**Radio-controlled tracked forklift, sold as a building kit**

**Who and why**
- For children from ten and hobby builders, who want a working machine that they built themselves.
- First build of a planned 4-in-1 range; this job covers the forklift only. It carries a parked set of gripper arms and links as detail; they needn't work.
- We sell it under our brand and have it made under contract: 30,000 a year.

**What it must do**
- Lift 100 g by at least 50 mm, in under 4 s.
- Bring the fork tips within 3 mm of the floor.
- Hold the load with the power off.
- Drive at 50 to 100 mm/s, turn on the spot, and clear 3 mm carpet edges.
- Stand on a 5° slope, facing down, with 100 g at mid-fork.
- Run 30 minutes on one set of household cells.
- Show as much of its motion as possible.

**Limits**
- 220 mm long, 180 mm wide, 170 mm high.
- 500 g with cells.

**Rough use, indoors and dry**
- A 10 N sideways knock near the top.
- Being picked up by one fork tip (4 N).
- Blocked tracks or forks, without damage or dangerous heat.

**Building it**
- The buyer needs a small cross-head screwdriver: no glue, no soldering.

**Rules and interfaces**
- EN 71-1 and EN IEC 62115. The battery door opens only with a tool, and its screws stay with it.
- The 2.4 GHz handset is a separate project.

**Cost**
- Shop price about €60, so at most €17 ex works.

**Maker**
- A contract toy maker with its own toolroom, assembly lines, painting, printing, and presses for plastics and metal. Suppliers nearby offer die castings, electronics, extrusions, fasteners, motors, rubber, sheet work, turned parts, wire goods and packaging.

---

## What 100 g on the forks asks for

The load weighs 1 N and the carriage about 0.3 N. The load hangs ahead of the front axle, so motors and cells belong low and to the rear. The other cases are the 10 N knock, the 4 N pick-up by one fork tip, and anything that a child's hand blocks.

## Two driven sides, with the cells between them

One motor a side turns the machine on the spot without a steering mechanism. A common toy gearmotor of 48:1 is the cheap alternative. With a motor at 9,500 rpm and a belt radius of 14.2 mm it gives about 290 mm/s, three times the limit. So each side gets a plain 130-size motor and its own gears.

The motors lie lengthwise on edge, 35.7 mm apart. Three AAA cells fit between them. Three AA cells need 43.5 mm, which widens the body by at least 8 mm, and add about 35 g. Two motors at 0.5 A, held to 3 V from a 4.5 V supply, draw about 0.67 A. An AAA cell gives roughly 0.5 Ah at that drain, or 45 minutes. At 1.2 V a cell the draw is 0.83 A, and the lift adds to it, so a test must decide between AAA and AA.

Each side carries two belts on one sprocket shaft. The outer is a plain oval; the inner climbs over two raised idlers, so that more track is seen moving. The belly is 3.9 mm above the floor.

## From 9,500 rpm to walking a fork under a pallet

A pinion of 8 teeth drives a crown of 32, then come 10:36, 10:36 and 10:39, 202:1 in all. That gives 47 rpm and 70 mm/s.

At 0.82 mN m from the motor and 60% efficiency, a side has 0.82 × 202 × 0.6 = 99 mN m, or 7 N at the belt. A loaded machine of 0.54 kg with a grip of 0.8 can use only about 2 N a side, so on the floor the tracks skid before the motors stall. If a belt is jammed, the motor driver limits the current to 0.67 A. In a 2.5 ohm winding that is 1.1 W, so no track clutch is fitted.

The gears are acetal, module 0.5; the crown and the two gears after it run on 2 mm steel pins. At the current limit the last mesh carries 133 mN m / 9.75 mm = 13.6 N over a 4.8 mm face. With a form factor of 0.3 that is 19 MPa at the tooth root, and acetal yields at some 60 MPa. A 3 mm steel hexagon takes the torque to both sprockets, which are pressed on face to face. Pressing takes an estimated 55 to 80 N, so the posts of the two inner bushes are tied into one box in the lower shell.

## A lift that pushes as well as pulls

A cord winch is the simplest lift, but it only pulls. An empty carriage of 0.3 N can hang in its guides. A motor on the carriage with a fixed rack would drive both ways, but its wires would have to follow the stroke. I use a belt with sprocket holes in each half of the mast, with two pins of the carriage in its holes. Belts drive both ways, run in full view, and share the tracks' lugs and holes.

Stroke is 61 mm: a channel of 69.5 mm less a slider of 8.5 mm. A third 130 motor drives a single-start worm on 30 teeth, then 10:40 and 10:50, 600:1. That is 16 rpm at the sprockets and 24 mm/s.

The worm's lead angle is atan(1.57 / (π × 6)) = 4.8°, so the load can't drive it back as long as friction stays above about 0.08. The price is a low efficiency. Even at 20% overall, 0.82 mN m × 600 × 0.2 = 98 mN m, above the clutch's 80.

## The clutch is the end stop's partner

There are no limit switches. The sliders meet the channel's ends and the clutch slips. The last gear runs free on the cross shaft, and a coil spring presses it against eight 45° ramps. The spring gives about 1.9 N/mm × 5.3 mm = 10 N at the crests, and slip comes at about 0.08 N m, or 5.6 N at the belts.

The load pulls 42 mm ahead of the belts, and the guides resist over 12.5 mm, so 1 N × 42 / 12.5 = 3.4 N presses on the rails at each end of the guide. In the last 3 mm of the way down, the guide's foot runs past the rails' ends; the lever shrinks to 9.2 mm, and the force grows to 4.6 N. The carriage's bridge is acetal because it slides dry on ABS. With friction and belt drag I estimate 4.4 N in all, which leaves about a fifth before slip at 5.6 N. At the very bottom a friction of 0.2 adds 2 × 1.2 N × 0.2 = 0.5 N, and the margin shrinks to 0.7 N, an eighth. If the clutch slips there, its spring must be stiffer.

## One stiff frame from two mast halves

Each mast half is an ABS moulding with its wheel posts, rail and stops in one piece. A yoke on the lift gearbox plugs into both halves. On each side one 30 mm screw clamps frame and yoke to the gearbox, and a second holds the frame to the yoke. The knock puts 10 N × 48 mm = 480 N mm into this joint. At the gearbox's foot it is 10 N × 93 mm = 930 N mm, on one hook and one screw.

The forks are ABS with a barbed tang. At 30 mm from the heel the blade is a floor of 13.1 × 2.1 mm with rims 0.4 mm high, a section modulus of 8.6 mm³, and 4 N × 34.5 mm / 8.6 mm³ gives 16 MPa, against about 40 MPa for ABS.

## Moulds for 30,000, and one part used often

At this volume housings, wheels and gears are injection moulded: ABS for shells and frames, acetal for what turns or slides and for most snap pegs, TPE for the belts. Walls are mostly 1.3 to 2 mm, with 0.6 to 1° of draft on tall faces. Belts are moulded as closed loops, 3.1 mm short, so that their own stretch tensions them without a tensioner; how much of it the TPE keeps over months is to be tested.

The €17 aim decides the bearings: wheels turn on moulded posts or plain axles, and both kinds of driven shaft share one type of headed brass bush, six in all, instead of ball bearings. It also puts one sprocket in all four track places and one motor in all three drives. Shafts are drawn hexagon bar, rear axles knurled wire, contacts stamped brass.

## Supply and wires

The bought parts are motors, cells, pins, screws, nuts, clips, plugs with their sockets, and the switch. The slide switch is rated for only 0.1 A, so it controls a MOSFET that carries the 2 A. Three keyed plugs take the motors, and a larger one the cells. The lift's lead drops through a window in the chassis roof. No wire crosses a moving joint.

The battery lid has three M2 screws with E-clips, so they stay in it. Posts in the upper shell keep their nuts in place against the driver's push.

## What the factory closes and what the buyer builds

The factory solders the contacts, lays in gears and motors, builds the lift gearbox, hooks it on the upper shell and closes the chassis. The buyer adds track plates, wheels and belts, then the yoke and the mast halves with the carriage's bridge between them, then the rest of the carriage with its forks, and the parked arms and links. The screws come out again; snapped and pressed parts need a firm pull.

## Check against the brief

- **Size:** met; 192 × 160 × 147 mm, within 220 × 180 × 170.
- **Mass:** met on estimate; the limit is 500 g, and the pieces add up to about 435 g.
- **Lift of 100 g:** stroke met, 61 mm for the 50 asked. Time is 2.6 s by calculation, under 4 s. The force margin is to be tested.
- **Forks to the floor:** met; without play the tips stop 1.2 mm up, and 3 mm is allowed. Guide play of 0.24 mm over 9.2 mm lets them droop 2 mm there, so they may touch just before the stop.
- **Holding without power:** to be tested, with vibration.
- **Driving:** speed met by calculation, 70 mm/s in a range of 50 to 100; carpet edge met only with the forks raised, when the belly at 3.9 mm is lowest, as fully lowered tips catch it, which the instructions must say; turning to be tested.
- **5° slope with load:** to be tested; I expect tipping at 8 to 9° with the forks low, and sooner with them raised. That angle must be worked out; if it is under 5°, weight must move rearward.
- **30 minutes:** to be tested; 45 estimated at 4.5 V, less as the cells sag.
- **Visible motion:** met; six belts run in sight.
- **Parked gripper parts:** met. They don't make up the other three builds.
- **Knock and pick-up:** to be tested; only the fork's own stress is worked out. The mast joint, the gearbox's foot and the fork's tang must follow before release.
- **Blocked drives:** limited by current and clutch; heat to be tested.
- **Toy standards:** captive lid screws are in place; the rest is to be tested.
- **Building:** no glue or solder for the buyer, and every screw has a cross recess. Pressing on a sprocket may be too stiff for a ten-year-old; to be tested, and if so its crush ribs must be lower.
- **30,000 a year:** the processes suit it.
- **€17:** not costed; pieces, moulds and assembly must be priced before moulds are ordered. Shared sprockets, motors and bushes serve it; handed mouldings and the many separate moulded shapes work against it.

design.py (build123d, millimetres) builds the pieces and their assembly, and ends with product, the parts list, where each made piece names the folder of its shop programs. Its other words: bodies: what moves as one, the first standing still; joins: how the copies of a body hold; joints: a tree, each at 0 in the pose drawn; stops: copies that meet at the end of a range; couples: gears, screws, belts and cables; rolls: how it runs on the floor; springs: their two ends; cables: drawn only; order: each copy with the way it comes from, and how far; show: about six seconds of the product at work; along: threaded on before the wire is fixed; carries: the load of its use; yearly: how many are made in a year; spec: the ratings, loads, sizes and flows of such a product; drives: what moves each axis; tools: tool points with their payload. Part 1 of 3:

FILE: design.py
"""Tracked 4-in-1 engineering vehicle kit in its forklift build. The forks point to -x; the left side is -y."""

import functools
import math

from build123d import *


# ---- Moulding and fits
DRAFT, FULL_DRAFT = 0.6, 1
NO_DRAFT_TO = 3.01  # walls up to this height stand square
WALL, RIB, RIM = 2, 1.6, 1.3
LEAD_IN = 0.3
PEG, PEG_HOLE, PEG_LEG, PEG_NOSE = 2.7, 2.82, 5, 1.2  # split pegs: about 3 N on, 10 N off
PEG_SLOT = 0.7, 1.1  # at the root and at the tips, which close by 0.82 in the hole, and by 0.95 in the tightest
PEG_GRIP, PEG_BARBS, PEG_LEG_W, BARB_ROOM = 7.25, 3.44, 1, 3.56
CRUSH, CRUSH_DEEP, CRUSH_W, CRUSH_L = 0.2, 0.35, 0.7, 5  # press fits grip by ribs or barbs, which are twice the moulding tolerance tight and flatten
SCREW, PILOT, SCREW_HOLE, SCREW_WELL, SCREW_BOSS, WELL_TUBE = 2.3, 1.8, 2.5, 4.8, 4.6, 7
LONG_SCREW, SHORT_SCREW, MAST_SCREW_L = 8, 6, 30
HEX, HEX_SEAT, HEX_SLIDING, HEX_RUNNING, HEX_TIP = 3, 3.04, 3.1, 3.6, 2.4  # 3 mm hobby gearbox hexagon
TIP_ROOM = 0.5  # between turning teeth and what they pass
SEAT_FLOOR = 1.2  # a pressed gear or hub goes on until the shaft's end meets this floor
PIN, PIN_SEAT, PIN_RUNNING, PIN_GRIP = 2, 2.05, 2.12, 0.06
BUSH_D, BUSH_L, BUSH_FLANGE, BUSH_FLANGE_T = 6, 2, 8, 0.8
COLLAR_D, COLLAR_L = 6.6, 3.7
LEFT, RIGHT = SIDES = -1, 1

# ---- Belts and wheels; a wheel is (x, z, radius)
BELT_W, BELT_PITCH, BAND, LUG_H, LUG_L = 17.6, 6.37, 1, 1.8, 2.9
BELT_HOLE_L, BELT_HOLE_W, GUIDE_L, GUIDE_W, GUIDE_H = 3, 3.3, 2, 2.6, 1.6
GROOVE_W, GROOVE_DEPTH = 3, 1.6
# A belt is drawn as moulded, STRETCH inside its wheels: 3.1 mm short, 2.5 after the idlers' play. In TPE of 80 Shore A its band takes 2.5 N for 1%,
# so a mast belt is tensioned with 2.5 N, and its return run is still taut when the clutch's 2.8 N lengthen the loaded run by 2 mm.
STRETCH = 0.5
DRUM_R, DRUM_W, SKIRT_R, SKIRT_END, HUB_SUNK = 13.7, 11, 11.6, 10.7, 2.6
SPROCKET_TEETH, TOOTH_R, SPROCKET_FACE = 14, 16.3, 6.2
LARGE_IDLER_R, SMALL_IDLER_R, IDLER_END = 7.5, 6.6, 10.1
POST_D, SPROCKET_POST_D, POST_PLAY, POST_END, CAP_T = 5.6, 6, 0.25, 10.25, 2.8
AXLE_Z, WHEELBASE = DRUM_R + BAND + LUG_H, 54
FRONT, REAR = (0, AXLE_Z, DRUM_R), (WHEELBASE, AXLE_Z, DRUM_R)
APEX, TAIL = (16.6, 44.7, LARGE_IDLER_R), (79.2, 33.4, LARGE_IDLER_R)
SPROCKET, MIDDLE = (-4, 68, DRUM_R), (-3.2, 118, LARGE_IDLER_R)
TOP, LOW = (-19.6, 137.3, SMALL_IDLER_R), (-19.6, 47, SMALL_IDLER_R)
OVAL_LOOP, INNER_LOOP, MAST_LOOP = (FRONT, REAR), (FRONT, REAR, TAIL, APEX), (SPROCKET, MIDDLE, TOP, LOW)
TRACK_TOOTH_AT, MAST_TOOTH_AT = 180, 90 - 4 * 360 / SPROCKET_TEETH
INNER_Y, OVAL_Y, MAST_Y, HALF_WIDTH = 47.5, 69, 34, 80

# ---- Chassis
NOSE_R, CONE_Y, CONE_SLOPE = 12.6, 26.6, 0.4
SIDE_Y, BACK_X, SEAM_Z, DECK_X, DECK_Z = 36.5, 88, 19.5, -6, 31.8
BELLY_Z = AXLE_Z - NOSE_R
PEDESTAL_X, PEDESTAL_Y, PEDESTAL_Z = (12, 86), 15, 44
REBATE_END_X, REBATE_H, REBATE_DEPTH = 76, 3, 0.6
NOSE_RIBS_Y, GUSSETS_X = (8.8, 13.5), (20, 55, 62, 69)
SHELL_SCREWS = [(x, s * y) for x, y in ((-6.9, 28.5), (82.7, 29.3)) for s in SIDES]
SHELL_SEAT_Z = 14.8
TRACK_SCREWS = [(24, 13), (33, 13)]
PLATE_Y, FRAME_FACE_Y = 38.3, 54.5
AXLE_D, AXLE_SEAT, AXLE_L, AXLE_END_Y = 3, 2.96, 43.5, 78
AXLE_FLOOR_Y = AXLE_END_Y - AXLE_L  # the axle bottoms here, in a blind seat of the lower shell
AXLE_KNURLS = [(0.8, 5.6), (34, 41)]  # from the outer end: in the side cover and the track plate
COVER_BACK_Y = OVAL_Y + DRUM_W / 2 + 0.3
BRACKET_X, BRACKET_PEG_Y = 2, 19

# ---- Track gearing, 202:1
MODULE, SHIFT, BACKLASH = 0.5, 0.35, 0.06
MOTOR_TEETH, CROWN_TEETH, PINION_TEETH, STEP_TEETH, OUTPUT_TEETH = 8, 32, 10, 36, 39
GEAR_Z = SEAM_Z - PIN / 2
STEP_GAP = MODULE * (PINION_TEETH + STEP_TEETH) / 2
THIRD_X = math.sqrt((MODULE * (PINION_TEETH + OUTPUT_TEETH) / 2) ** 2 - (GEAR_Z - AXLE_Z) ** 2)
SECOND_X, CROWN_X = THIRD_X + STEP_GAP, THIRD_X + 2 * STEP_GAP
OUTPUT_Y, OUTPUT_W, OUTPUT_L, OUTPUT_HUB, INNER_BUSH_Y = 9.5, 4.8, 8.5, 5.3, 7.3
DRIVE_SHAFT_L, JOURNAL, JOURNAL_L = 68, 2.8, 5.9  # its outer end is turned round, and runs in the side cover
OUTER_BUSH_Y, BUSH_BOX_W = SIDE_Y - WALL - 0.1, 10
SPACER_L = OUTER_BUSH_Y - BUSH_FLANGE_T - 0.1 - OUTPUT_Y - OUTPUT_L
STEP_PINION_W, STEP_WHEEL_W, STEP_L, CROWN_BACK, CROWN_L, GEAR_HUB = 5.5, 2.6, 12.1, 3.2, 6.6, 3.8
GEAR_SEATS = [(THIRD_X, 9.2, STEP_L, 16), (SECOND_X, 12.3, STEP_L, 16), (CROWN_X, 17.8, CROWN_L, 10)]  # x, y, gear length, pin length
GEAR_POST, GEAR_POST_CHAMFER = (4.8, 3.6), 0.7
MOTOR_D, MOTOR_FLATS, MOTOR_L, MOTOR_SHAFT_L = 20.1, 15.1, 25, 10  # 130-size can
MOTOR_BOSS, MOTOR_REAR_BOSS = (6.15, 1.7), (10, 2.3)
TAG_BACK, TAG_OUT, TAG_APART = 22.7, 8.3, 5.6
MOTOR_X, MOTOR_Y, PINION_AT, PINION_W = 49, 25.4, 3, 8
TRACK_RATIO = CROWN_TEETH / MOTOR_TEETH * (STEP_TEETH / PINION_TEETH) ** 2 * OUTPUT_TEETH / PINION_TEETH

# ---- Supply and receiver
CELL_D, CELL_L, CELL_PITCH, CELL_Z = 10.3, 44.3, 10.6, 10.6  # IEC R03 (AAA)
BAY_X, BAY_Y, BAY_TOP = (36.5, 86), 16.1, 16.2
BAY_MID = sum(BAY_X) / 2
LID_T, LID_Y, LID_SCREWS, LID_SEAT_Z = 1.4, 16.7, [(30.5, 0), *[(80.5, s * 21) for s in SIDES]], 6.1
LID_SCREW, LID_SCREW_L, LID_THREAD_L, LID_NECK = 2, 8, 3, 1.5  # captive: it leaves its nut after 2.5 mm, and meets its clip after 3.2
LID_HOLE, CLIP_D, CLIP_T = 2.2, 4, 0.4  # DIN 6799 1.5
NUT_AF, NUT_H, NUT_Z, NUT_BOSS_Z = 4, 1.6, 11.6, 14.2  # ISO 4032 M2
NUT_POST_W, NUT_POST_Z = 4.2, LID_SEAT_Z + LID_SCREW_L + 0.5  # a post ends just over each lid screw's tip
STRIP, CONTACT_H, CONTACT_BACK, CONTACT_Z, CONTACT_MARGIN = 0.25, 10.6, 0.25, 5.45, 0.6
DIMPLE_D, DIMPLE_H, TAB_W, TAB_H, BARB = 2.8, 0.75, 2.4, 6.7, 0.15  # the tab's solder hole stands 2 above the shell's rim
CELL_SPRING_D, CELL_SPRING_WIRE, CELL_SPRING_COILS, CELL_SPRING_FREE = 5.5, 0.5, 2, 5.4  # 2 to 6 N on cells of 43.3 to 44.5
CELL_SPRING_L = BAY_X[1] - BAY_X[0] - 2 * (CONTACT_BACK + STRIP) - DIMPLE_H - CELL_L
BOARD_L, BOARD_W, BOARD_T, BOARD_X, BOARD_Z = 46, 30, 1.2, 62.5, 23
BOARD_SCREWS, BOARD_RESTS = [(-19.5, -11.5), (19.5, 11.5)], [(-19.5, 12), (13, -13.3)]
SOCKETS = {"left": (11.5, -8.5), "right": (11.5, 8.5), "lift": (11.5, 0)}
SOCKET_PITCH, SOCKET_H, PLUG_H, PLUG_GRIP = 2, 6, 8, 0.04  # JST PH
SUPPLY_SOCKET, SUPPLY_PITCH = (18.5, -8.8), 2.5  # JST EH
SUPPLY_WIRE_D = 1.1  # 0.25 mm2, thin wall
WIRE_D, WIRE_BEND, WIRE_LOOP_Z, WIRE_HIGH_Z = 1, 3.3, 36.2, 39.5  # 26 AWG
LOOP_ASIDE = 7  # the lift lead's slack lies beside the front nut's post
SWITCH_X, SWITCH_PINS, SWITCH_LEGS, SWITCH_TRAVEL, SWITCH_MID = 20.6, (-2, 0, 2), (-4.1, 4.1), 2, 2.2

# ---- Tool gearbox
TOOL_Y, TOOL_NOSE_R = 15, 12.3
TOOL_OUTLINE = [(-7, 57), (-3, PEDESTAL_Z), (53.6, PEDESTAL_Z), (56.8, 63.3), (45, 65.3), (45, 75), (12, 75), (8, 84.5), (-3, 84.5), (-5, 76)]
TOOL_ROOF = [(14, 60), (50, 58), (54.5, 64.3), (49, 76), (14, 76)]
TOOL_CAB = [(-15.3, 70), (1, 70), (1, 82.3), (-12.5, 82.3), (-14.6, 81)]
TOOL_LUG = [(-2.8, 83.5), (7.6, 83.5), (7.6, 85.2), (3.7, 93), (-1.3, 93), (-2.8, 85.2)]
TOOL_SCREWS, TOOL_SOCKETS = [(51.9, 59.6), (4.3, 80)], [(30, 71.7), (41, 71.7)]
TOOL_HOOK_X, TOOL_TAB_X, TOOL_TAB_T, TOOL_LEAD_X, TOOL_FOOT_Y = 17, 60.5, 3, 49.5, 4
TOOL_SLIDE = 3.5  # the gearbox is set down so far behind its place, and slid forward to hook in
MAST_SCREW, MAST_POST_Y = (1.2, 89.3), 17
FINE_MODULE, WORM_WHEEL_TEETH, LIFT_TEETH, CLUTCH_TEETH = 0.4, 30, 40, 50
WORM_D, WORM_L, WORM_AT, WORM_LEAD = 6, 10, 3.3, math.pi * MODULE
LIFT_GEAR_WAY, WORM_WHEEL_WAY = -50, 38
MESH_IN = 0.06  # the pins stand so much closer, as the play in the bores lets the gears part
LIFT_GEAR = Vector(SPROCKET[:2]) + Vector(FINE_MODULE * (PINION_TEETH + CLUTCH_TEETH) / 2 - MESH_IN, 0).rotate(Axis.Z, LIFT_GEAR_WAY)
WORM_WHEEL = LIFT_GEAR + Vector(FINE_MODULE * (PINION_TEETH + LIFT_TEETH) / 2 - MESH_IN, 0).rotate(Axis.Z, WORM_WHEEL_WAY)
LIFT_MOTOR_X, LIFT_MOTOR_Z = 20.3, WORM_WHEEL.Y - (MODULE * WORM_WHEEL_TEETH + WORM_D) / 2
TOOL_GEAR_Y, WORM_WHEEL_W, LIFT_PINION_Y, CROSS_SHAFT_L = (-2, 12), 3, (2.6, 9.2), 45
KEY_FLAT, KEY_L = 1.2, 4  # one corner of the cross shaft is flatted at each end, so that both hubs go on in phase only
FINE_PIN, FINE_PIN_RUNNING, FINE_PIN_END, LIFT_PIN_L, WORM_PIN_L, END_PLAY = 1.5, 1.62, 14, 16, 20, 0.2
CLUTCH_Y, CLUTCH_W, CLUTCH_D, CLUTCH_RING_T, CLUTCH_RAMPS = 7, 3.5, 12, 1.6, 8
TOOL_COLLAR_Y = TOOL_Y - WALL - BUSH_FLANGE_T - COLLAR_L
SPRING_D, SPRING_WIRE, SPRING_COILS, SPRING_FREE = 7, 0.7, 5, 16.5  # 10.4 N with the gear on the ramps' crests: it slips at 0.08 N m, net of the drag at the bushes
SPRING_SPIGOT, SPRING_SPIGOT_L, SPRING_SEAT_D = SPRING_D - 2 * SPRING_WIRE - 0.2, 3, 8.4
SPRING_L = TOOL_COLLAR_Y + CLUTCH_Y - CLUTCH_W
HUB_Y, HUB_R, HUB_T = 15.3, 12.3, 2.4
PRONG_R, PRONG_W, PRONG_WALL, HOOK_R, HOOK_GRIP = (5.8, 7.7), 7, 1.2, 5.4, 0.4  # the sprocket clips on its hub: about 12 N on, 18 N off
LIFT_RATIO = WORM_WHEEL_TEETH * LIFT_TEETH / PINION_TEETH * CLUTCH_TEETH / PINION_TEETH

# ---- Mast and carriage
MAST_IN_Y, MAST_WEB_Y, MAST_OUT_Y = 29, 39.8, 44.5
MAST_PLATFORM_Y, MAST_STEP_Z, MAST_PIN, MAST_SKIN = 38, 99, (-16.3, 85.2), 1.7
CHANNEL_X, CHANNEL_Z, RAIL_T = (-22.6, -19.2), (57.5, 127), 1.4
SLIDER_Z, LIP_Z, LIP_T, GUIDE_PLAY, GUIDE_LEAD = (89.5, 98), (84.5, 102.8), 1.5, 0.12, 0.5  # slider and lip straddle the rail
BRIDGE_BACK_X, PRONG_END = CHANNEL_X[0] + GUIDE_PLAY, MAST_Y - HUB_Y - 0.3
YOKE_SCREW, MAST_SEAT_Y = (-2.2, 95.2), 39.5
YOKE_X, YOKE_Y, YOKE_Z, YOKE_FEET, YOKE_FOOT_Y = (-17.2, -2.6), 24.5, (87.6, 96), [(-11, 82.3), (15.5, 76)], 6.5
LIFT_RANGE = CHANNEL_Z[0] - SLIDER_Z[0], CHANNEL_Z[1] - SLIDER_Z[1]
DOME_PEGS, DOME_PEG_Y = [(-12.2, 51.5), (-4, 57.3)], 47.6
DOME_GRIP, MAST_SHOULDER_Y = 6.2, MAST_Y - POST_END + PEG_GRIP
POST_WINDOWS = [(TOP, 1, MAST_SHOULDER_Y + 2), (LOW, -1, MAST_Y)]  # idler, side that is open, far end: the pegs' barbs catch here
LINK_T, JIGSAW = 3, (-10.9, 78.9)
CARRIAGE_BACK_X, CARRIAGE_FACE_X, CARRIAGE_Z = -29.5, -34.4, (34.5, 103)
UPRIGHT_Y, BLOCK_Y, BRIDGE_Z, BRIDGE_END_Y = (24, 41.3), 17, (86.8, 102.8), 24.4
SPIGOT_AT, SPIGOT, SPIGOT_L = (20.7, 95), (4.8, 13), 2.8
CARRIAGE_SCREW, CARRIAGE_SEAT_X = (SPIGOT_AT[0], 98.8), -25.3  # the driver passes over the yoke
SLIDER_END_Y, SLIDER_STEP, SIDE_PLAY, BELT_PIN_L = 31.8, 0.9, 0.25, 4.7
FORK_Y, FORK_W, FORK_L, FORK_DROOP = sum(UPRIGHT_Y) / 2, 13.3, 66.5, 2.6
FORK_HEEL, TANG_H, TANG_L = (-35.5, 36.2), 4.4, 5.9

# ---- Parked gripper parts
ARM_Y, CROSS_Y, BENT_LINK_Y = (16, 24), 20.5, 11.6
ARM_SCREW, ARM_SEAT_Y, STEM_BOSS_Y, LINK_SCREW, LINK_PIN = (39, 85.2), 15.2, 16.6, (59.5, 87.5), (67, 87.5)


# ======== Sketches

def outline(points):
    """A closed outline; a third number rounds that corner."""
    corners = []
    for before, point, after in zip(points[-1:] + points[:-1], points, points[1:] + points[:1]):
        at = Vector(point[:2])
        back, on = (Vector(before[:2]) - at).normalized(), (Vector(after[:2]) - at).normalized()
        if len(point) > 2 and point[2]:
            half = math.radians(back.get_angle(on)) / 2
            reach, rise = point[2] / math.tan(half), point[2] / math.sin(half) - point[2]
            corners.append([at + back * reach, at + (back + on).normalized() * rise, at + on * reach])
        else:
            corners.append([at])
    return closed(corners)


def closed(corners):
    """A face through points and three-point arcs, joined by lines."""
    edges = []
    for corner, following in zip(corners, corners[1:] + corners[:1]):
        if len(corner) == 3:
            edges.append(Edge.make_three_point_arc(*corner))
        if (corner[-1] - following[0]).length > 1e-6:
            edges.append(Edge.make_line(corner[-1], following[0]))
    face = Face(Wire(edges))
    return Sketch([face if face.normal_at().Z > 0 else -face])


def rect(x0, x1, y0, y1, r=0):
    return outline([(x0, y0, r), (x1, y0, r), (x1, y1, r), (x0, y1, r)])


def pad(at, w, h, r=0):
    return rect(at[0] - w / 2, at[0] + w / 2, at[1] - h / 2, at[1] + h / 2, r)


def polar(r, angle, at=(0, 0)):
    x, y, *_ = at
    return Vector(x + r * math.cos(math.radians(angle)), y + r * math.sin(math.radians(angle)))


def disc(at, d):
    return Sketch([Face(Wire.make_circle(d / 2, Plane(polar(0, 0, at))))])


def hexagon(at, across_flats, turn=0):
    return closed([[polar(across_flats / math.sqrt(3), turn + 60 * k, at)] for k in range(6)])


def inset(sketch, by):
    with BuildSketch() as smaller:
        add(sketch)
        offset(amount=-by)
    return smaller.sketch


def blunted(sketch, r):
    """The largest face of a sketch, with its points rounded off."""
    largest = Sketch([max(sketch.faces(), key=lambda face: face.area)])
    return inset(inset(largest, r), -r)


def wraps(wheels):
    """For wheels in anticlockwise order: the angles at which a belt comes onto each and leaves it."""
    leaves = [math.degrees(math.atan2(b[1] - a[1], b[0] - a[0]) - math.acos((a[2] - b[2]) / math.dist(a[:2], b[:2]))) for a, b in zip(wheels, wheels[1:] + wheels[:1])]
    return [(on, on + (off - on) % 360) for on, off in zip(leaves[-1:] + leaves[:-1], leaves)]


def loop(wheels, grow=0):
    return closed([[polar(w[2] + grow, a, w) for a in (on, (on + off) / 2, off)] for w, (on, off) in zip(wheels, wraps(wheels))])


def stations(wheels, tooth_at):
    """Places along a belt's middle at every half pitch, x outward: holes and lugs in turn, from the hole on the sprocket's tooth."""
    arcs, runs = wraps(wheels), []
    for wheel, following, (on, off) in zip(wheels, wheels[1:] + wheels[:1], arcs):
        r = wheel[2] + BAND / 2
        start, end = polar(r, off, wheel), polar(following[2] + BAND / 2, off, following)
        runs += [(r * math.radians(off - on), wheel, on, r), ((end - start).length, start, off, 0)]
    total = sum(run[0] for run in runs)
    count, places = 2 * round(total / BELT_PITCH), []
    for k in range(count):
        s = (runs[0][3] * math.radians((tooth_at - arcs[0][0]) % 360) + k * total / count) % total
        for length, start, angle, r in runs:
            if s <= length:
                break
            s -= length
        angle += math.degrees(s / r) if r else 0
        places.append(Location(polar(r, angle, start) if r else start + polar(s, angle + 90), angle))
    return places


def gear(teeth, module, shift):
    """Involute teeth of 20 degrees, the first on +x."""
    pitch, pressure = module * teeth / 2, math.radians(20)
    base, root, tip = pitch * math.cos(pressure), pitch + module * (shift - 1.25), pitch + module * (shift + (0.85 if shift > 0 else 1))
    involute = lambda a: math.tan(a) - a
    thick = module * (math.pi / 2 + 2 * shift * math.tan(pressure)) - BACKLASH
    half = lambda r: math.degrees(thick / (2 * pitch) + involute(pressure) - involute(math.acos(min(base / r, 1))))
    foot, corners = max(base, root), []
    flank = [foot, (foot + tip) / 2, tip]
    for k in range(teeth):
        a = 360 * k / teeth
        corners += [[polar(root, a - half(root))], [polar(r, a - half(r)) for r in flank], [polar(r, a + half(r)) for r in flank[::-1]], [polar(root, a + half(root))]]
    return closed(corners)


# ======== Features, pulled along z

def prism(sketch, z0, z1, draft=None):
    """The sketch, full size at z0, leaning in toward z1 by the draft."""
    draft = (DRAFT if abs(z1 - z0) > NO_DRAFT_TO else 0) if draft is None else draft
    solids = []
    for face in sketch.faces():
        solid = Solid.extrude(face.moved(Location((0, 0, z0))), (0, 0, z1 - z0))
        if draft:
            sides = [f for f in solid.faces() if abs(f.normal_at().Z) < 0.5]
            solid = solid.draft(sides, Plane((0, 0, z0), z_dir=(0, 0, z1 - z0)), draft)
        solids.append(solid)
    return Part(solids)


def boss(sketch, z0, z1, draft=None):
    add(prism(sketch, z0, z1, draft))


def pocket(sketch, z0, z1, draft=None):
    add(prism(sketch, z0, z1, draft), mode=Mode.SUBTRACT)


def turned(profile, at=(0, 0)):
    """A round solid from (radius, z) points."""
    section = outline(profile).faces()[0].moved(Location(Plane.XZ))
    return Solid.revolve(section, 360, Axis.Z).moved(Location(polar(0, 0, at)))


def taper(z0, z1):
    """What the draft takes off a radius between these heights."""
    return abs(z1 - z0) * math.tan(math.radians(DRAFT)) if abs(z1 - z0) > NO_DRAFT_TO else 0


def crush_rib(crest, way, z0, z1):
    """A V-rib whose crest points that way. It starts at z0, and sinks into its wall at z1 as a lead-in."""
    back, lead = polar(-1, way), math.copysign(2 * LEAD_IN, z1 - z0)
    section = closed([[crest]] + [[crest + back * CRUSH_DEEP + polar(CRUSH_W / 2, way + s * 90)] for s in SIDES]).faces()[0].moved(Location((0, 0, z0)))
    run = Vector(0, 0, z1 - lead - z0)
    add([Solid.extrude(section, run), Solid.extrude(section.moved(Location(run)), back * CRUSH + Vector(0, 0, lead))])


def peg(at, z0, z1):
    """A split peg from z0, whose barbs catch behind a shoulder at z1, and let go over a slope of 65 degrees."""
    r, barb, way = PEG / 2, PEG_BARBS / 2, math.copysign(1, z1 - z0)
    past = lambda length: z1 + way * length
    legs = turned([(0, past(-PEG_LEG)), (r, past(-PEG_LEG)), (r, past(0.1)), (barb, past(0.27)), (barb, past(0.45)), (r - 0.05, past(PEG_NOSE)), (0, past(PEG_NOSE))], at)
    (x, y), (root, tips) = at, PEG_SLOT
    boss(disc(at, PEG), z0, past(-PEG_LEG), 0)
    for s in SIDES:
        side = outline([(x + s * root / 2, past(-PEG_LEG)), (x + s * PEG, past(-PEG_LEG)), (x + s * PEG, past(PEG_NOSE)), (x + s * tips / 2, past(PEG_NOSE))])
        add(across(side, y - PEG_LEG_W / 2, y + PEG_LEG_W / 2) & legs)


def peg_hole(at, z0, z1, open_to=None):
    """Its hole from z0 to the shoulder at z1, and the room for its barbs, cored from the far side."""
    bore(at, PEG_HOLE + 2 * taper(z0, z1), z0, z1)
    if open_to is not None:
        pocket(disc(at, BARB_ROOM), z1, open_to, -DRAFT)


def bore(at, d, z0, z1, lead=LEAD_IN, straight=False):
    """A cored hole with a lead-in at z0. Only the seats of steel pins are straight."""
    end = d / 2 - (0 if straight else taper(z0, z1))
    add(turned([(0, z0), (d / 2 + lead, z0), (d / 2, z0 + math.copysign(lead, z1 - z0)), (end, z1), (0, z1)], at), mode=Mode.SUBTRACT)


def motor_seat(depth):
    """A tight blind hole with four crush ribs, for a motor's shaft that enters at z = 0 and bottoms in it."""
    bore((0, 0), PIN - PIN_GRIP, 0, depth, 0.15, straight=True)
    for way in range(45, 360, 90):
        crush_rib(polar((CRUSH - PIN) / 2, way), way, depth, LEAD_IN)


def hex_hole(across_flats, z0, z1, at=(0, 0), ribs=(), holds=HEX, blind=False):
    """A hexagon that carries torque, with a lead-in at z1, and at z0 unless that is its floor. Crush ribs from z0 on, pointing those ways, grip what it holds."""
    way, r = math.copysign(1, z1 - z0), across_flats / math.sqrt(3) + 0.1
    pocket(hexagon(at, across_flats), z0, z1, 0)
    for turn in ribs:
        crush_rib(polar((CRUSH - holds) / 2, turn, at), turn, z0, z0 + way * min(CRUSH_L, abs(z1 - z0) - LEAD_IN))
    for z, inward in [(z1, -way)] + [(z0, way)] * (not blind):
        add(turned([(0, z), (r, z), (0, z + inward * min(r, abs(z1 - z0) - 0.1))], at), mode=Mode.SUBTRACT)


def across(sketch, y0, y1):
    """A sketch in x and z, drawn out from y0 to y1."""
    return prism(sketch, -y0, -y1, 0).moved(Location(Plane.XZ))


def along(sketch, x0, x1):
    """A sketch in y and z, drawn out from x0 to x1."""
    return prism(sketch, x0, x1, 0).moved(Location(Plane.YZ))


def mirrored(part, about=Plane.XY):
    with BuildPart() as other:
        add(part)
        mirror(about=about, mode=Mode.REPLACE)
    return other.part


# ======== Belts and wheels. Side pieces lie in the product's x and z, with their own z along the axles.

def belt(wheels, tooth_at):
    places, half, face, top = stations(wheels, tooth_at), BELT_W / 2, BAND / 2, BAND / 2 + LUG_H
    crest = [(top, y + k * 0.3) if not deep else (top - 0.6, y + k * 0.3) for y in (-5.2, 0, 5.2) for k, deep in ((-1, 0), (-1, 1), (1, 1), (1, 0))]
    lug = across(outline([(0, -half), (top - 0.5, -half), (top, 1.5 - half), *crest, (top, half - 1.5), (top - 0.5, half), (0, half)]), -LUG_L / 2, LUG_L / 2)
    guide = prism(outline([(0, -GUIDE_L / 2), (0, GUIDE_L / 2), (-face - GUIDE_H, GUIDE_L / 2 - 0.2), (-face - GUIDE_H, 0.2 - GUIDE_L / 2)]), -GUIDE_W / 2, GUIDE_W / 2, 0)
    hole = prism(pad((0, 0), 3 * BAND, BELT_HOLE_L), -BELT_HOLE_W / 2, BELT_HOLE_W / 2, 0)
    dents = [prism(rect(face - 0.35, top, -0.8, 0.8), s * 2.9, s * 7, 0) for s in SIDES]
    with BuildPart() as part:
        boss(loop(wheels, BAND) - loop(wheels, -STRETCH), -half, half, 0)
        add([block.moved(place) for place in places[1::2] for block in (lug, guide)])
        add([cut.moved(place) for place in places[::2] for cut in (hole, *dents)], mode=Mode.SUBTRACT)
    return part.part


def make_oval_belt():
    return belt(OVAL_LOOP, TRACK_TOOTH_AT)


def make_inner_belt():
    return belt(INNER_LOOP, TRACK_TOOTH_AT)


def make_mast_belt():
    return belt(MAST_LOOP, MAST_TOOTH_AT)


def drum(r):
    """A rim with a groove for the belt's guides; its flanks lean, to lead them in, and its floor is a V."""
    half = [(r - GROOVE_DEPTH, GUIDE_W / 2 + 0.05), (r, GROOVE_W / 2), (r - taper(GROOVE_W / 2, DRUM_W / 2), DRUM_W / 2), (0, DRUM_W / 2)]
    add(turned([(radius, -z) for radius, z in half[::-1]] + [(r - GROOVE_DEPTH - 0.7, 0)] + half))


def toothed_drum(rim_end):
    """Teeth for the belt's holes. Between them its guides lie in slots that are open to the back."""
    foot = DRUM_R - GROOVE_DEPTH
    boss(disc((0, 0), 2 * DRUM_R), GROOVE_W / 2, rim_end)
    boss(disc((0, 0), 2 * foot), GROOVE_W / 2, -DRUM_W / 2)
    with PolarLocations(0, SPROCKET_TEETH):
        boss(outline([(foot - 0.5, -1.3), (DRUM_R, -1.3), (TOOTH_R, -0.45), (TOOTH_R, 0.45), (DRUM_R, 1.3), (foot - 0.5, 1.3)]), GROOVE_W / 2, -GROOVE_W / 2)
        boss(rect(foot - 0.5, DRUM_R - 0.1, -1.1, 1.1), -GROOVE_W / 2, -DRUM_W / 2)


def track_wheel(toothed):
    with BuildPart() as wheel:
        if toothed:
            toothed_drum(DRUM_W / 2)
        else:
            drum(DRUM_R)
        boss(disc((0, 0), 2 * SKIRT_R), DRUM_W / 2, SKIRT_END)
        pocket(disc((0, 0), 2 * (DRUM_R - GROOVE_DEPTH - RIM)), -DRUM_W / 2, 2.2)
        pocket(disc((0, 0), 2 * (SKIRT_R - RIM)), SKIRT_END, 4)
        hub_end = (OVAL_Y - INNER_Y) / 2 if toothed else SKIRT_END  # the inner sprocket is pressed home to the track plate's hub, the outer one to the inner
        for end in (hub_end, -HUB_SUNK):
            boss(disc((0, 0), 6.8), 3, end)
        if toothed:
            hex_hole(HEX_SEAT, -HUB_SUNK, 4, ribs=(30, 150, 270))
            bore((0, 0), HEX_RUNNING + 0.2, hub_end, 4, 0.15)
        else:
            bore((0, 0), AXLE_D + 0.2, -HUB_SUNK, SKIRT_END, straight=True)
    return wheel.part


def make_track_sprocket():
    return track_wheel(True)


def make_road_wheel():
    return track_wheel(False)


def under_hook():
    """What is cored out of a prong through the window at its root, up to the hook's face of 45 degrees."""
    catch = MAST_Y - HUB_Y - HUB_T + 0.1 + HOOK_R + HOOK_GRIP
    below = across(outline([(0, 0), (catch, 0), (0, catch)]), -PRONG_W, PRONG_W)
    return prism(rect(HOOK_R - 0.6, PRONG_R[1] - PRONG_WALL, 1 - PRONG_W / 2, PRONG_W / 2 - 1), SPROCKET_FACE - WALL, PRONG_END) & below


def make_mast_sprocket():
    rim_end, crest, half = 3.8, PRONG_END - 1.3, PRONG_W / 2 - 1.3
    hook = across(outline([(HOOK_R, crest - 2), (HOOK_R, crest), (HOOK_R + 1, PRONG_END), (HOOK_R + 1.5, PRONG_END), (HOOK_R + 1.5, crest - 2)]), -half, half)
    with BuildPart() as wheel:
        toothed_drum(rim_end)
        boss(disc((0, 0), 2 * SKIRT_R), rim_end, SPROCKET_FACE)
        pocket(disc((0, 0), 2 * (DRUM_R - GROOVE_DEPTH - RIM)), -DRUM_W / 2, rim_end - RIM)
        pocket(disc((0, 0), 2 * (SKIRT_R - RIB)), rim_end - RIM, SPROCKET_FACE - WALL)
        boss(disc((0, 0), SPROCKET_POST_D + 3.2), SPROCKET_FACE - WALL, -DRUM_W / 2)
        bore((0, 0), SPROCKET_POST_D + POST_PLAY, -DRUM_W / 2, SPROCKET_FACE)
        with PolarLocations(0, 2):
            boss(rect(*PRONG_R, -PRONG_W / 2, PRONG_W / 2, 0.3), SPROCKET_FACE, PRONG_END)
            add(hook)
            add(under_hook(), mode=Mode.SUBTRACT)
            add(across(outline([(HOOK_R, crest), (HOOK_R + 1, PRONG_END), (HOOK_R - 1, PRONG_END)]), -PRONG_W, PRONG_W), mode=Mode.SUBTRACT)
            for turn in (60, 120):
                pocket(outline([tuple(polar(r, turn + a))[:2] for r, a in ((10.3, -17), (10.3, 17), (6.8, 11), (6.8, -11))]), SPROCKET_FACE, SPROCKET_FACE - 0.6)
    return wheel.part


def idler(r, steps):
    with BuildPart() as wheel:
        drum(r)
        pocket(disc((0, 0), 2 * r - 2.4), DRUM_W / 2, DRUM_W / 2 - 1.2)
        for d, end in steps:
            boss(disc((0, 0), d), DRUM_W / 2 - 1.2, end)
        pocket(disc((0, 0), 2 * r - 2.4) - disc((0, 0), POST_D + 2.6), -DRUM_W / 2, -2.8)
        bore((0, 0), POST_D + POST_PLAY, -DRUM_W / 2, IDLER_END)
    return wheel.part


def make_large_idler():
    return idler(LARGE_IDLER_R, [(9.8, 7), (7.4, IDLER_END)])


def make_small_idler():
    return idler(SMALL_IDLER_R, [(8, IDLER_END)])


def cap(d, thick, dish, grip):
    """A round head with a cross in its dish, or on a raised middle, on a split peg."""
    with BuildPart() as part:
        add(turned([(0, 0), (d / 2, 0), (d / 2, thick, 0.7), (2.3, thick), (2.1, thick - dish), (0, thick - dish)]))
        pocket(pad((0, 0), 3.2, 0.8) + pad((0, 0), 0.8, 3.2), thick - dish, thick - dish - 0.3)
        peg((0, 0), 0, -grip)
    return part.part


def make_dished_cap():
    return cap(7, CAP_T, 0.8, PEG_GRIP)


def make_flat_cap():
    return cap(8, CAP_T, -0.3, PEG_GRIP)


def make_link_peg():
    with BuildPart() as part:
        add(cap(7.4, 1.8, 0.6, MAST_OUT_Y + LINK_T - MAST_Y))
        boss(disc((0, 0), BARB_ROOM - 0.12), 0, 0.1 - LINK_T)  # fills the link plate's hole, which lets the barbs by
    return part.part


def make_dome_peg():
    with BuildPart() as part:
        add(turned([(0, 0), (3.9, 0), (3.9, 1.3, 1.2), (3, 3, 0.5), (2.2, 3), (2, 2.3), (0, 2.3)]))
        pocket(pad((0, 0), 9, 0.6), 3, 2.6)
        peg((0, 0), 0, -DOME_GRIP)
    return part.part


# ======== Track frames

@functools.cache
def make_left_track_plate():
    edge = loop(INNER_LOOP, -1.1)
    shoulder, hub_end = INNER_Y - DRUM_W / 2 - 0.2, INNER_Y - HUB_SUNK - 0.15
    with BuildPart() as plate:
        boss(edge, SIDE_Y, PLATE_Y)
        pocket(inset(edge, 1.2) - inset(edge, 3.6), SIDE_Y, SIDE_Y + 0.5)
        for wheel in (APEX, TAIL):
            boss(disc(wheel, 7.6), PLATE_Y, shoulder)
            boss(disc(wheel, POST_D), shoulder, INNER_Y + POST_END)
            peg_hole(wheel, INNER_Y + POST_END, INNER_Y + POST_END - PEG_GRIP, SIDE_Y)
        for wheel in (FRONT, REAR):
            boss(disc(wheel, 7.6), PLATE_Y, hub_end)
        bore(FRONT, HEX_RUNNING + 0.5, hub_end, SIDE_Y)
        bore(REAR, AXLE_SEAT, hub_end, SIDE_Y, straight=True)
        for at in TRACK_SCREWS:
            pocket(disc(at, SCREW_HOLE), PLATE_Y, SIDE_Y)
    return plate.part


def make_right_track_plate():
    return mirrored(make_left_track_plate())


@functools.cache
def make_left_track_frame():
    edge = blunted(loop(INNER_LOOP, -2) - disc(FRONT, 35) - disc(REAR, 29) - disc(APEX, 16.4) - disc(TAIL, 19), 1.7)
    room, panel = inset(edge, 1.4), FRAME_FACE_Y - 1.5
    ribs = outline([(35.5, 24), (37, 24), (39, 50), (37.5, 50)]) + rect(18.4, 19.9, 26, 38) + rect(15, 42, 26, 27.4)
    with BuildPart() as frame:
        boss(edge, PLATE_Y, FRAME_FACE_Y, FULL_DRAFT)
        pocket(room, PLATE_Y, panel - RIB, FULL_DRAFT)
        pocket(inset(edge, 1.5) - ribs, FRAME_FACE_Y, panel, FULL_DRAFT)
        for x in (27, 30.5):
            boss(rect(x - 0.6, x + 0.6, 18, 26.5), panel, FRAME_FACE_Y - 0.4)
        for at in TRACK_SCREWS:
            boss(disc(at, WELL_TUBE + 0.2), panel - RIB, PLATE_Y)
            pocket(disc(at, SCREW_WELL + 0.3), FRAME_FACE_Y, PLATE_Y + RIM)
            pocket(disc(at, SCREW_HOLE), PLATE_Y + RIM, PLATE_Y)
    return frame.part


def make_right_track_frame():
    return mirrored(make_left_track_frame())


def make_side_cover():
    """Its z is the distance from the product's middle; the front axle lies at x = 0."""
    back, face, dome_r = COVER_BACK_Y, HALF_WIDTH, 11.3
    axles, hub_end = [(0, 0), (WHEELBASE, 0)], OVAL_Y + HUB_SUNK + 0.15
    bar = lambda r: loop([(*at, r) for at in axles])
    with BuildPart() as cover:
        boss(bar(8.9), back, face)
        fillet(cover.edges().group_by(Axis.Z)[-1], 0.6)
        for at in axles:
            add(turned([(0, back), (dome_r, back), (dome_r - 0.1, face - 1.7, 2.9), (0, face - 1.7)], at))
        pocket(bar(7.4), back, face - 2.2)
        for at in axles:
            pocket(disc(at, 2 * dome_r - 3.4), back, face - 3.4)
            boss(disc(at, 6.4), face - 2.2, hub_end)
            pocket(hexagon(at, 10.8), face, face - 0.8, 35)
            boss(hexagon(at, 7.4), face - 0.8, face - 0.3)
            for k in range(6):
                pocket(disc(polar(3.3, 60 * k, at), 0.7), face - 0.3, face - 0.6)
        bore(axles[0], JOURNAL + 0.3, hub_end, AXLE_END_Y)
        bore(axles[1], AXLE_SEAT, hub_end, AXLE_END_Y, straight=True)
        x0, x1 = WHEELBASE / 2 - 17.6, WHEELBASE / 2 + 17.6
        pocket(outline([(x0, -2.5), (x0 + 2.8, -4.1), (x1 - 2.8, -4.1), (x1, -2.5), (x1, 2.5), (x1 - 2.8, 4.1), (x0 + 2.8, 4.1), (x0, 2.5)]), face, face - 0.6, 35)
    return cover.part


# ======== Chassis

def nose(r, wall):
    """The round nose about the front axle, and its section."""
    shoulder, end = CONE_Y - wall / 5, SIDE_Y + 2
    r_end = r - wall - CONE_SLOPE * (end - shoulder)
    section = [(0, -end), (r_end, -end), (r - wall, -shoulder), (r - wall, shoulder), (r_end, end), (0, end)]
    return turned(section).moved(Location(Plane.XZ.shift_origin((0, 0, AXLE_Z)))), section


def chassis_plan(wall):
    r = 3 - wall
    return outline([(-20, wall - SIDE_Y), (BACK_X - wall, wall - SIDE_Y, r), (BACK_X - wall, SIDE_Y - wall, r), (-20, SIDE_Y - wall)])


def tub(wall):
    """The lower shell's skin, or with a wall the room in it."""
    barrel, section = nose(NOSE_R, wall)
    with BuildPart() as part:
        add(barrel)
        add(prism(rect(-20, 0, -50, 50), 0, AXLE_Z, 0), mode=Mode.INTERSECT)
        add(along(outline([(y, AXLE_Z - r) for r, y in section]), 0, BACK_X + 2))
        boss(outline([(-r if r else BACK_X + 2, y) for r, y in section]), AXLE_Z, SEAM_Z, -DRAFT)
        add(prism(chassis_plan(wall), SEAM_Z, 0), mode=Mode.INTERSECT)
        pocket(rect(-20, -6.3 + wall * 0.8, -7.5 - wall * 0.8, 7.5 + wall * 0.8), BELLY_Z - 1, 9.6 + wall * 0.8)
    return part.part


def cradle(at, d):
    """A slot that is open upward, round a part of that diameter."""
    return disc(at, d) + outline([(at[0] - d / 2, at[1]), (at[0] + d / 2, at[1]), (at[0] + d / 2 + 0.15, at[1] + 12), (at[0] - d / 2 - 0.15, at[1] + 12)])


def toward_bay(at):
    """The point inside the battery bay from which a lobe reaches out to a lid screw."""
    return min(max(at[0], BAY_X[0] + 4), BAY_X[1] - 4), min(max(at[1], 4 - LID_Y), LID_Y - 4)


def lid_outline(play):
    edge = rect(BAY_X[0] - 0.6 - play, BAY_X[1] + 0.4 + play, -LID_Y - play, LID_Y + play, 0.5)
    for at in LID_SCREWS:
        edge += loop([(*at, WELL_TUBE / 2 + play), (*toward_bay(at), WELL_TUBE / 2 + play)])
    return edge


def side_holes():
    """x, z, diameter and inner end of the holes that the side cores make."""
    return [(*at, PILOT, 30.6) for at in TRACK_SCREWS] + [(*REAR[:2], AXLE_D + 0.1, AXLE_FLOOR_Y)]


def make_lower_shell():
    skin, floor, roof = tub(0), BELLY_Z + 1, BAY_TOP + RIB
    post_x, post_y = CROWN_X - GEAR_POST[0] / 2, GEAR_SEATS[2][1]
    with BuildPart() as inside:  # all that stands in the shell
        boss(rect(BAY_X[0] - RIB, BACK_X - 1, -BAY_Y - RIB, BAY_Y + RIB), floor, roof)
        for at in SHELL_SCREWS:
            boss(disc(at, WELL_TUBE + 0.3), floor, SHELL_SEAT_Z + WALL + 0.8)
        boss(lid_outline(RIB), floor, BELLY_Z + LID_T + RIM)
        for at in LID_SCREWS:
            boss(disc(at, WELL_TUBE + 3), floor, LID_SEAT_Z + LID_T + RIB)
            boss(loop([(*at, WELL_TUBE / 2 + 0.1), (*toward_bay(at), 0.5)]), floor, NUT_BOSS_Z)
        # The inner bushes' posts are two sides of one box, which bears the thrust when a sprocket is pressed on its shaft
        boss(pad((0, 0), BUSH_BOX_W, 2 * INNER_BUSH_Y + 0.1) - pad((0, 0), BUSH_BOX_W - 2 * RIB, 2 * (INNER_BUSH_Y - BUSH_L) - 0.1), floor, SEAM_Z)
        for s in SIDES:
            boss(rect(REAR[0] - 3, REAR[0] + 3, s * (AXLE_FLOOR_Y - RIM), s * (SIDE_Y - 1)), floor, SEAM_Z)
            # The crown's inner post is chamfered where the second gear's teeth pass it
            corner = outline([(post_x, s * post_y), (post_x + GEAR_POST_CHAMFER, s * post_y), (post_x, s * (post_y - GEAR_POST_CHAMFER))])
            for x, y, length, _ in GEAR_SEATS:
                for middle in (y - GEAR_POST[1] / 2, y + length + GEAR_POST[1] / 2):
                    boss(pad((x, s * middle), *GEAR_POST) - corner, floor, SEAM_Z)
            for x, z in TRACK_SCREWS:
                boss(pad((x, s * (SIDE_Y - 3.8)), SCREW_BOSS + 0.2, 6.6), floor, z + SCREW_BOSS / 2)
            for x in (MOTOR_X - 0.85, MOTOR_X + MOTOR_L + 0.85):
                boss(pad((x, s * (MOTOR_Y - 1)), RIB, 16), floor, SEAM_Z)
            for x in (MOTOR_X + 10, MOTOR_X + 15):
                boss(pad((x, s * (MOTOR_Y + 0.5)), RIB, 19), floor, roof)
        add(skin, mode=Mode.INTERSECT)
    with BuildPart() as shell:
        add(skin)
        add(tub(WALL), mode=Mode.SUBTRACT)
        add(inside.part)
        for s in SIDES:
            groove = (disc(FRONT, 30) - disc(FRONT, 2 * NOSE_R - 1.4)) & rect(-20, -4, 0, 12)
            add(across(groove, s * 10.2, s * 12.2), mode=Mode.SUBTRACT)
            add(across(cradle(FRONT, BUSH_D + 0.05), s * (INNER_BUSH_Y - BUSH_L - 0.5), s * (SIDE_Y + 1)), mode=Mode.SUBTRACT)
            for x, y, length, pin in GEAR_SEATS:
                middle = y + length / 2
                add(across(cradle((x, GEAR_Z), PIN_SEAT), s * (middle - pin / 2 - 0.1), s * (middle + pin / 2 + 0.1)), mode=Mode.SUBTRACT)
            motor = (s * MOTOR_Y, GEAR_Z)
            add(along(cradle(motor, MOTOR_D + 0.2) & pad(motor, MOTOR_FLATS + 0.2, 30), MOTOR_X + 2, MOTOR_X + MOTOR_L - 2), mode=Mode.SUBTRACT)
            add(along(cradle(motor, MOTOR_BOSS[0] + 0.1), MOTOR_X - 2, MOTOR_X), mode=Mode.SUBTRACT)
            add(along(cradle(motor, MOTOR_REAR_BOSS[0] + 0.1), MOTOR_X + MOTOR_L, MOTOR_X + MOTOR_L + 2), mode=Mode.SUBTRACT)
            for x, z, d, end in side_holes():
                add(across(disc((x, z), d), s * end, s * (SIDE_Y + 1)), mode=Mode.SUBTRACT)
        for at in SHELL_SCREWS:
            pocket(disc(at, SCREW_WELL + 0.2), BELLY_Z, SHELL_SEAT_Z)
            pocket(disc(at, SCREW_HOLE), SHELL_SEAT_Z, SHELL_SEAT_Z + WALL)
            bore(at, SCREW_BOSS + 0.2, SHELL_SEAT_Z + WALL + 0.8, SHELL_SEAT_Z + WALL, 0.2)
        # Battery bay
        pocket(rect(*BAY_X, -BAY_Y, BAY_Y), BELLY_Z, BAY_TOP)
        pocket(lid_outline(0.15), BELLY_Z, BELLY_Z + LID_T)
        for at in LID_SCREWS:
            pocket(disc(at, WELL_TUBE + 0.3), BELLY_Z + LID_T, LID_SEAT_Z + LID_T, DRAFT)
            bore(at, CLIP_D + 0.3, LID_SEAT_Z + LID_T, NUT_Z - LID_T)
            pocket(disc(at, LID_HOLE + 0.1), NUT_Z - LID_T, NUT_Z)
            hex_hole(NUT_AF + 0.04, NUT_Z, NUT_BOSS_Z, at, (30, 150, 270), NUT_AF, blind=True)
        for x, way in zip(BAY_X, (1, -1)):
            for y in (-1.5 * CELL_PITCH, way * CELL_PITCH / 2, 1.5 * CELL_PITCH):  # T-ribs that hold the contacts' edges
                boss(pad((x + way * 0.4, y), 1.6, 1.1) + pad((x + way * 1.25, y), 1.2, 3.2), BAY_TOP + 0.5, CONTACT_Z)
            pocket(pad((x + way * 0.65, way * CELL_PITCH), 1, TAB_W + 0.6), BAY_TOP, roof)
        for x, y in BOARD_SCREWS:
            boss(disc((BOARD_X + x, y), SCREW_BOSS + 0.2), roof, BOARD_Z)
            bore((BOARD_X + x, y), PILOT, BOARD_Z, roof - 0.3)
        for x, y in BOARD_RESTS:
            boss(disc((BOARD_X + x, y), 2.6), roof, BOARD_Z)
        boss(pad((BACK_X - WALL / 2, 0), WALL - 0.3, 5), SEAM_Z, BOARD_Z + BOARD_T + 1)  # closes the switch's slot
    return shell.part

def hood(wall):
    """The upper shell's skin, or with a wall the room in it."""
    front, corner = DECK_X + wall, 27.5 - wall / 4
    with BuildPart() as part:
        add(nose(math.hypot(NOSE_R, SEAM_Z - AXLE_Z), wall)[0])
        boss(outline([(front, -corner), (front + 7, -corner - 12.6), (95, -40), (95, 40), (front + 7, corner + 12.6), (front, corner)]), SEAM_Z, DECK_Z - wall)
        add(prism(chassis_plan(wall), SEAM_Z, DECK_Z + 1), mode=Mode.INTERSECT)
        boss(rect(PEDESTAL_X[0] + wall, PEDESTAL_X[1] - wall, wall - PEDESTAL_Y, PEDESTAL_Y - wall, 2.6 - wall), DECK_Z - wall, PEDESTAL_Z - wall)
    return part.part


def make_upper_shell():
    ceiling, hold = DECK_Z - WALL, SEAM_Z + 0.05
    rib = outline([(-NOSE_R + 0.15, SEAM_Z + 0.3), (-NOSE_R + 0.3, DECK_Z, 3), (DECK_X + 1, DECK_Z), (DECK_X + 1, SEAM_Z + 0.3)])
    with BuildPart() as shell:
        add(hood(0))
        for s in SIDES:
            for y in NOSE_RIBS_Y:
                add(across(rib, s * y - 1, s * y + 1) & prism(pad((-9, s * y), 12, RIB + 0.1), SEAM_Z, DECK_Z + 1))
            for x in GUSSETS_X:
                gusset = outline([(s * (PEDESTAL_Y - 1), DECK_Z - 1), (s * (PEDESTAL_Y + 7), DECK_Z - 1), (s * (PEDESTAL_Y - 1), DECK_Z + 7)])
                add(along(gusset, x - 1, x + 1) & prism(pad((x, 0), RIB, 60), DECK_Z - 1, PEDESTAL_Z))
        add(hood(WALL), mode=Mode.SUBTRACT)
        for at in SHELL_SCREWS:
            add(prism(disc(at, SCREW_BOSS), SHELL_SEAT_Z + WALL, DECK_Z - 1, -DRAFT) & (hood(1) + prism(chassis_plan(0), 10, SEAM_Z, 0)))
            bore(at, PILOT, SHELL_SEAT_Z + WALL, 24)
        for s in SIDES:  # posts that hold bushes, pins and motors down
            boss(pad((0, s * (INNER_BUSH_Y - BUSH_L / 2)), 4, BUSH_L), ceiling + 0.5, hold)
            for x, y, length, _ in GEAR_SEATS:
                for middle in (y - 1.35, y + length + 1.35):
                    tall = middle < PEDESTAL_Y - WALL and x > PEDESTAL_X[0] + 2 * WALL
                    boss(pad((x - 0.5, s * middle), 3, 2.4), (PEDESTAL_Z - WALL if tall else ceiling) + 0.5, hold)
                    if tall:
                        boss(rect(x - 1.5, x + 0.5, s * middle, s * (PEDESTAL_Y - 1)), PEDESTAL_Z - WALL + 0.5, ceiling)
            for x in (MOTOR_X + 5, MOTOR_X + 14):
                boss(pad((x, s * MOTOR_Y), RIB, 8), ceiling + 0.5, GEAR_Z + MOTOR_D / 2 + 0.05)
            boss(disc((BRACKET_X, s * BRACKET_PEG_Y), 5.6), ceiling, DECK_Z - PEG_GRIP, FULL_DRAFT)
            peg_hole((BRACKET_X, s * BRACKET_PEG_Y), DECK_Z, DECK_Z - PEG_GRIP)
        for at in LID_SCREWS:  # posts that keep the lid's nuts in their pockets against the driver's push
            root = PEDESTAL_Z - WALL if abs(at[1]) < PEDESTAL_Y else ceiling
            boss(pad(at, NUT_POST_W, RIB) + pad(at, RIB, NUT_POST_W), root + 0.5, NUT_POST_Z)
        pocket(rect(TOOL_HOOK_X, TOOL_HOOK_X + 7, -TOOL_FOOT_Y - 0.1, TOOL_FOOT_Y + 0.1), PEDESTAL_Z, PEDESTAL_Z - WALL)
        pocket(rect(TOOL_LEAD_X - 2.5, TOOL_LEAD_X + TOOL_SLIDE + 2.5, -3.5, 3.5, 1), PEDESTAL_Z, PEDESTAL_Z - WALL)  # the lift lead is free here all the while the gearbox slides
        rebate = outline([(PEDESTAL_X[0] - 1, PEDESTAL_Z - REBATE_H), (REBATE_END_X - 1, PEDESTAL_Z - REBATE_H), (REBATE_END_X, PEDESTAL_Z), (PEDESTAL_X[0] - 1, PEDESTAL_Z)])
        for s in SIDES:
            add(across(rebate, s * (PEDESTAL_Y - REBATE_DEPTH), s * (PEDESTAL_Y + 1)), mode=Mode.SUBTRACT)
        boss(disc((TOOL_TAB_X, 0), SCREW_BOSS + 0.2), PEDESTAL_Z - WALL, PEDESTAL_Z - 6)
        bore((TOOL_TAB_X, 0), PILOT, PEDESTAL_Z, PEDESTAL_Z - 6)
        pocket(pad((BACK_X - WALL / 2, 0), WALL + 1, 5.4), SEAM_Z, BOARD_Z + BOARD_T + SWITCH_MID + 1.25)  # switch's slot
    return shell.part


def make_battery_lid():
    with BuildPart() as lid:
        boss(lid_outline(0), BELLY_Z, BELLY_Z + LID_T)
        for at in LID_SCREWS:
            boss(disc(at, WELL_TUBE), BELLY_Z + LID_T, LID_SEAT_Z + LID_T)
            pocket(disc(at, SCREW_WELL), BELLY_Z, LID_SEAT_Z)
            pocket(disc(at, LID_HOLE), LID_SEAT_Z, LID_SEAT_Z + LID_T)
        for s in SIDES:
            boss(pad((BAY_MID, s * CELL_PITCH / 2), 36, RIM), BELLY_Z + LID_T, BELLY_Z + LID_T + 2)
    return lid.part


def make_base_bracket():
    """In the product's y and z; its own z runs rearward from the knobs' axis."""
    knob_z, half = 39.7, 28
    ear = outline([(-4.5, DECK_Z), (7.5, DECK_Z), (7.5, 35), (1.5, knob_z + 3, 2), (-2.6, knob_z + 2.4, 2), (-4.5, 35.5)])
    section = rect(-half, half, DECK_Z, DECK_Z + 3.2)
    with BuildPart() as foot:
        peg((0, 0), -0.3, PEG_GRIP)
    with BuildPart() as bracket:
        boss(section, 0, -7.5)
        boss(section, 0, 7.5)
        pocket(pad((0, DECK_Z), 26, 10), -7.5, -4.5)
        for s in SIDES:
            blade = pad((s * (half - 1.5), knob_z), 3, 12)
            side = prism(ear, -half - 1, half + 1, 0).moved(Location(Plane((0, 0, 0), (0, 0, 1), (-1, 0, 0))))
            add((prism(blade, 0, -7.5) + prism(blade, 0, 7.5)) & side)
            knob = turned([(0, half - 1), (2.5, half - 1), (2.5, half + 1), (3.75, half + 1.05), (3.75, half + 2.9, 0.4), (0, half + 3)])
            add(knob.moved(Location(Plane((0, knob_z, 0), (0, 0, 1), (s, 0, 0)))))
            pocket(pad((s * (half - 1.5), DECK_Z + 3), 7, 3), -7.5, -5.5)
            add(foot.part.moved(Location(Plane((s * BRACKET_PEG_Y, DECK_Z, 0), (1, 0, 0), (0, -1, 0)))))
    return bracket.part


# ======== Gears and shafts

def pinion(module, z0, z1):
    boss(gear(PINION_TEETH, module, SHIFT), z0, z1, 0)


def wheel(teeth, module, z0, z1):
    boss(gear(teeth, module, -SHIFT), z0, z1, 0)


def make_motor_pinion():
    with BuildPart() as part:
        boss(gear(MOTOR_TEETH, MODULE, SHIFT), 0, PINION_W, 0)
        motor_seat(MOTOR_SHAFT_L - PINION_AT)
    return part.part


def make_crown_gear():
    back, inner, outer = CROWN_BACK, MODULE * CROWN_TEETH / 2 - 0.2, MODULE * CROWN_TEETH / 2 + 1
    root = MOTOR_Y - GEAR_SEATS[2][1] - 2.8
    with BuildPart() as part:
        pinion(MODULE, 0, back)
        boss(disc((0, 0), 2 * outer + 0.2), back, root)
        boss(disc((0, 0), GEAR_HUB + 0.6), root, CROWN_L)
        with PolarLocations(0, CROWN_TEETH):
            add(along(outline([(-0.52, root), (0.52, root), (0.2, root + 1.1), (-0.2, root + 1.1)]), inner, outer))
        bore((0, 0), PIN_RUNNING, 0, CROWN_L, 0.15, straight=True)
    return part.part


def make_step_gear():
    with BuildPart() as part:
        pinion(MODULE, 0, STEP_PINION_W)
        wheel(STEP_TEETH, MODULE, STEP_PINION_W, STEP_PINION_W + STEP_WHEEL_W)
        pocket(disc((0, 0), 14), STEP_PINION_W + STEP_WHEEL_W, STEP_PINION_W + RIB)
        boss(disc((0, 0), GEAR_HUB + 0.2), STEP_PINION_W + RIB, STEP_L)
        bore((0, 0), PIN_RUNNING, 0, STEP_L, 0.15, straight=True)
    return part.part


def make_output_gear():
    """The drive shaft bottoms in it. Its own journal runs in the inner bush; its hub and the spacer reach to the outer one."""
    with BuildPart() as part:
        wheel(OUTPUT_TEETH, MODULE, 0, OUTPUT_W)
        pocket(disc((0, 0), 15) - disc((0, 0), 7), OUTPUT_W, WALL)
        boss(disc((0, 0), OUTPUT_HUB), OUTPUT_W, OUTPUT_L)
        r, end = HEX_RUNNING / 2 - 0.06, -SEAT_FLOOR - BUSH_FLANGE_T - BUSH_L - 0.15
        add(turned([(0, 0), (COLLAR_D / 2, 0), (COLLAR_D / 2, -SEAT_FLOOR), (r, -SEAT_FLOOR), (r, end + LEAD_IN), (r - LEAD_IN, end), (0, end)]))
        hex_hole(HEX_SEAT, 0, OUTPUT_L - 2, ribs=range(30, 360, 60), blind=True)
        bore((0, 0), HEX_RUNNING + 0.15, OUTPUT_L, OUTPUT_L - 2, 0.15)
    return part.part


def make_spacer():
    with BuildPart() as spacer:
        boss(disc((0, 0), COLLAR_D), 0, SPACER_L)
        bore((0, 0), HEX_RUNNING + 2 * taper(0, SPACER_L), 0, SPACER_L)
    return spacer.part


def make_worm():
    tip, root, flank = WORM_D / 2 + MODULE, WORM_D / 2 - 1.25 * MODULE, math.tan(math.radians(20))
    gap = lambda r: WORM_LEAD / 4 + BACKLASH / 3 + (r - WORM_D / 2) * flank
    with BuildPart() as groove:
        with BuildLine() as turn:
            Helix(WORM_LEAD, WORM_LEAD, WORM_D / 2)
        with BuildSketch(Plane.XZ):
            Polygon((root, -gap(root)), (tip + 0.1, -gap(tip + 0.1)), (tip + 0.1, gap(tip + 0.1)), (root, gap(root)), align=None)
        sweep(path=turn.line, is_frenet=True)
    with BuildPart() as worm:
        Cylinder(tip, WORM_L, rotation=(0, 0, 90), align=(Align.CENTER, Align.CENTER, Align.MIN))
        chamfer(worm.edges().filter_by(GeomType.CIRCLE), tip - root + 0.05)  # the thread starts blunt
        for k in range(-1, math.ceil(WORM_L / WORM_LEAD) + 1):
            add(groove.part.moved(Location((0, 0, k * WORM_LEAD))), mode=Mode.SUBTRACT)
        motor_seat(MOTOR_SHAFT_L - WORM_AT)
        pocket(disc((0, 0), PIN), WORM_L, MOTOR_SHAFT_L - WORM_AT + SEAT_FLOOR)
    return worm.part


def make_worm_wheel():
    """Like the lift gear, it is measured from the product's middle."""
    half, pinion_from = WORM_WHEEL_W / 2, LIFT_PINION_Y[1] - 1
    with BuildPart() as part:
        boss(gear(WORM_WHEEL_TEETH, MODULE, 0), -half, half, 0)
        boss(disc((0, 0), 4.8), -half, TOOL_GEAR_Y[0])
        boss(disc((0, 0), 5.4), half, pinion_from)
        pinion(FINE_MODULE, pinion_from, TOOL_GEAR_Y[1])
        bore((0, 0), FINE_PIN_RUNNING, *TOOL_GEAR_Y, 0.15, straight=True)
    return part.part
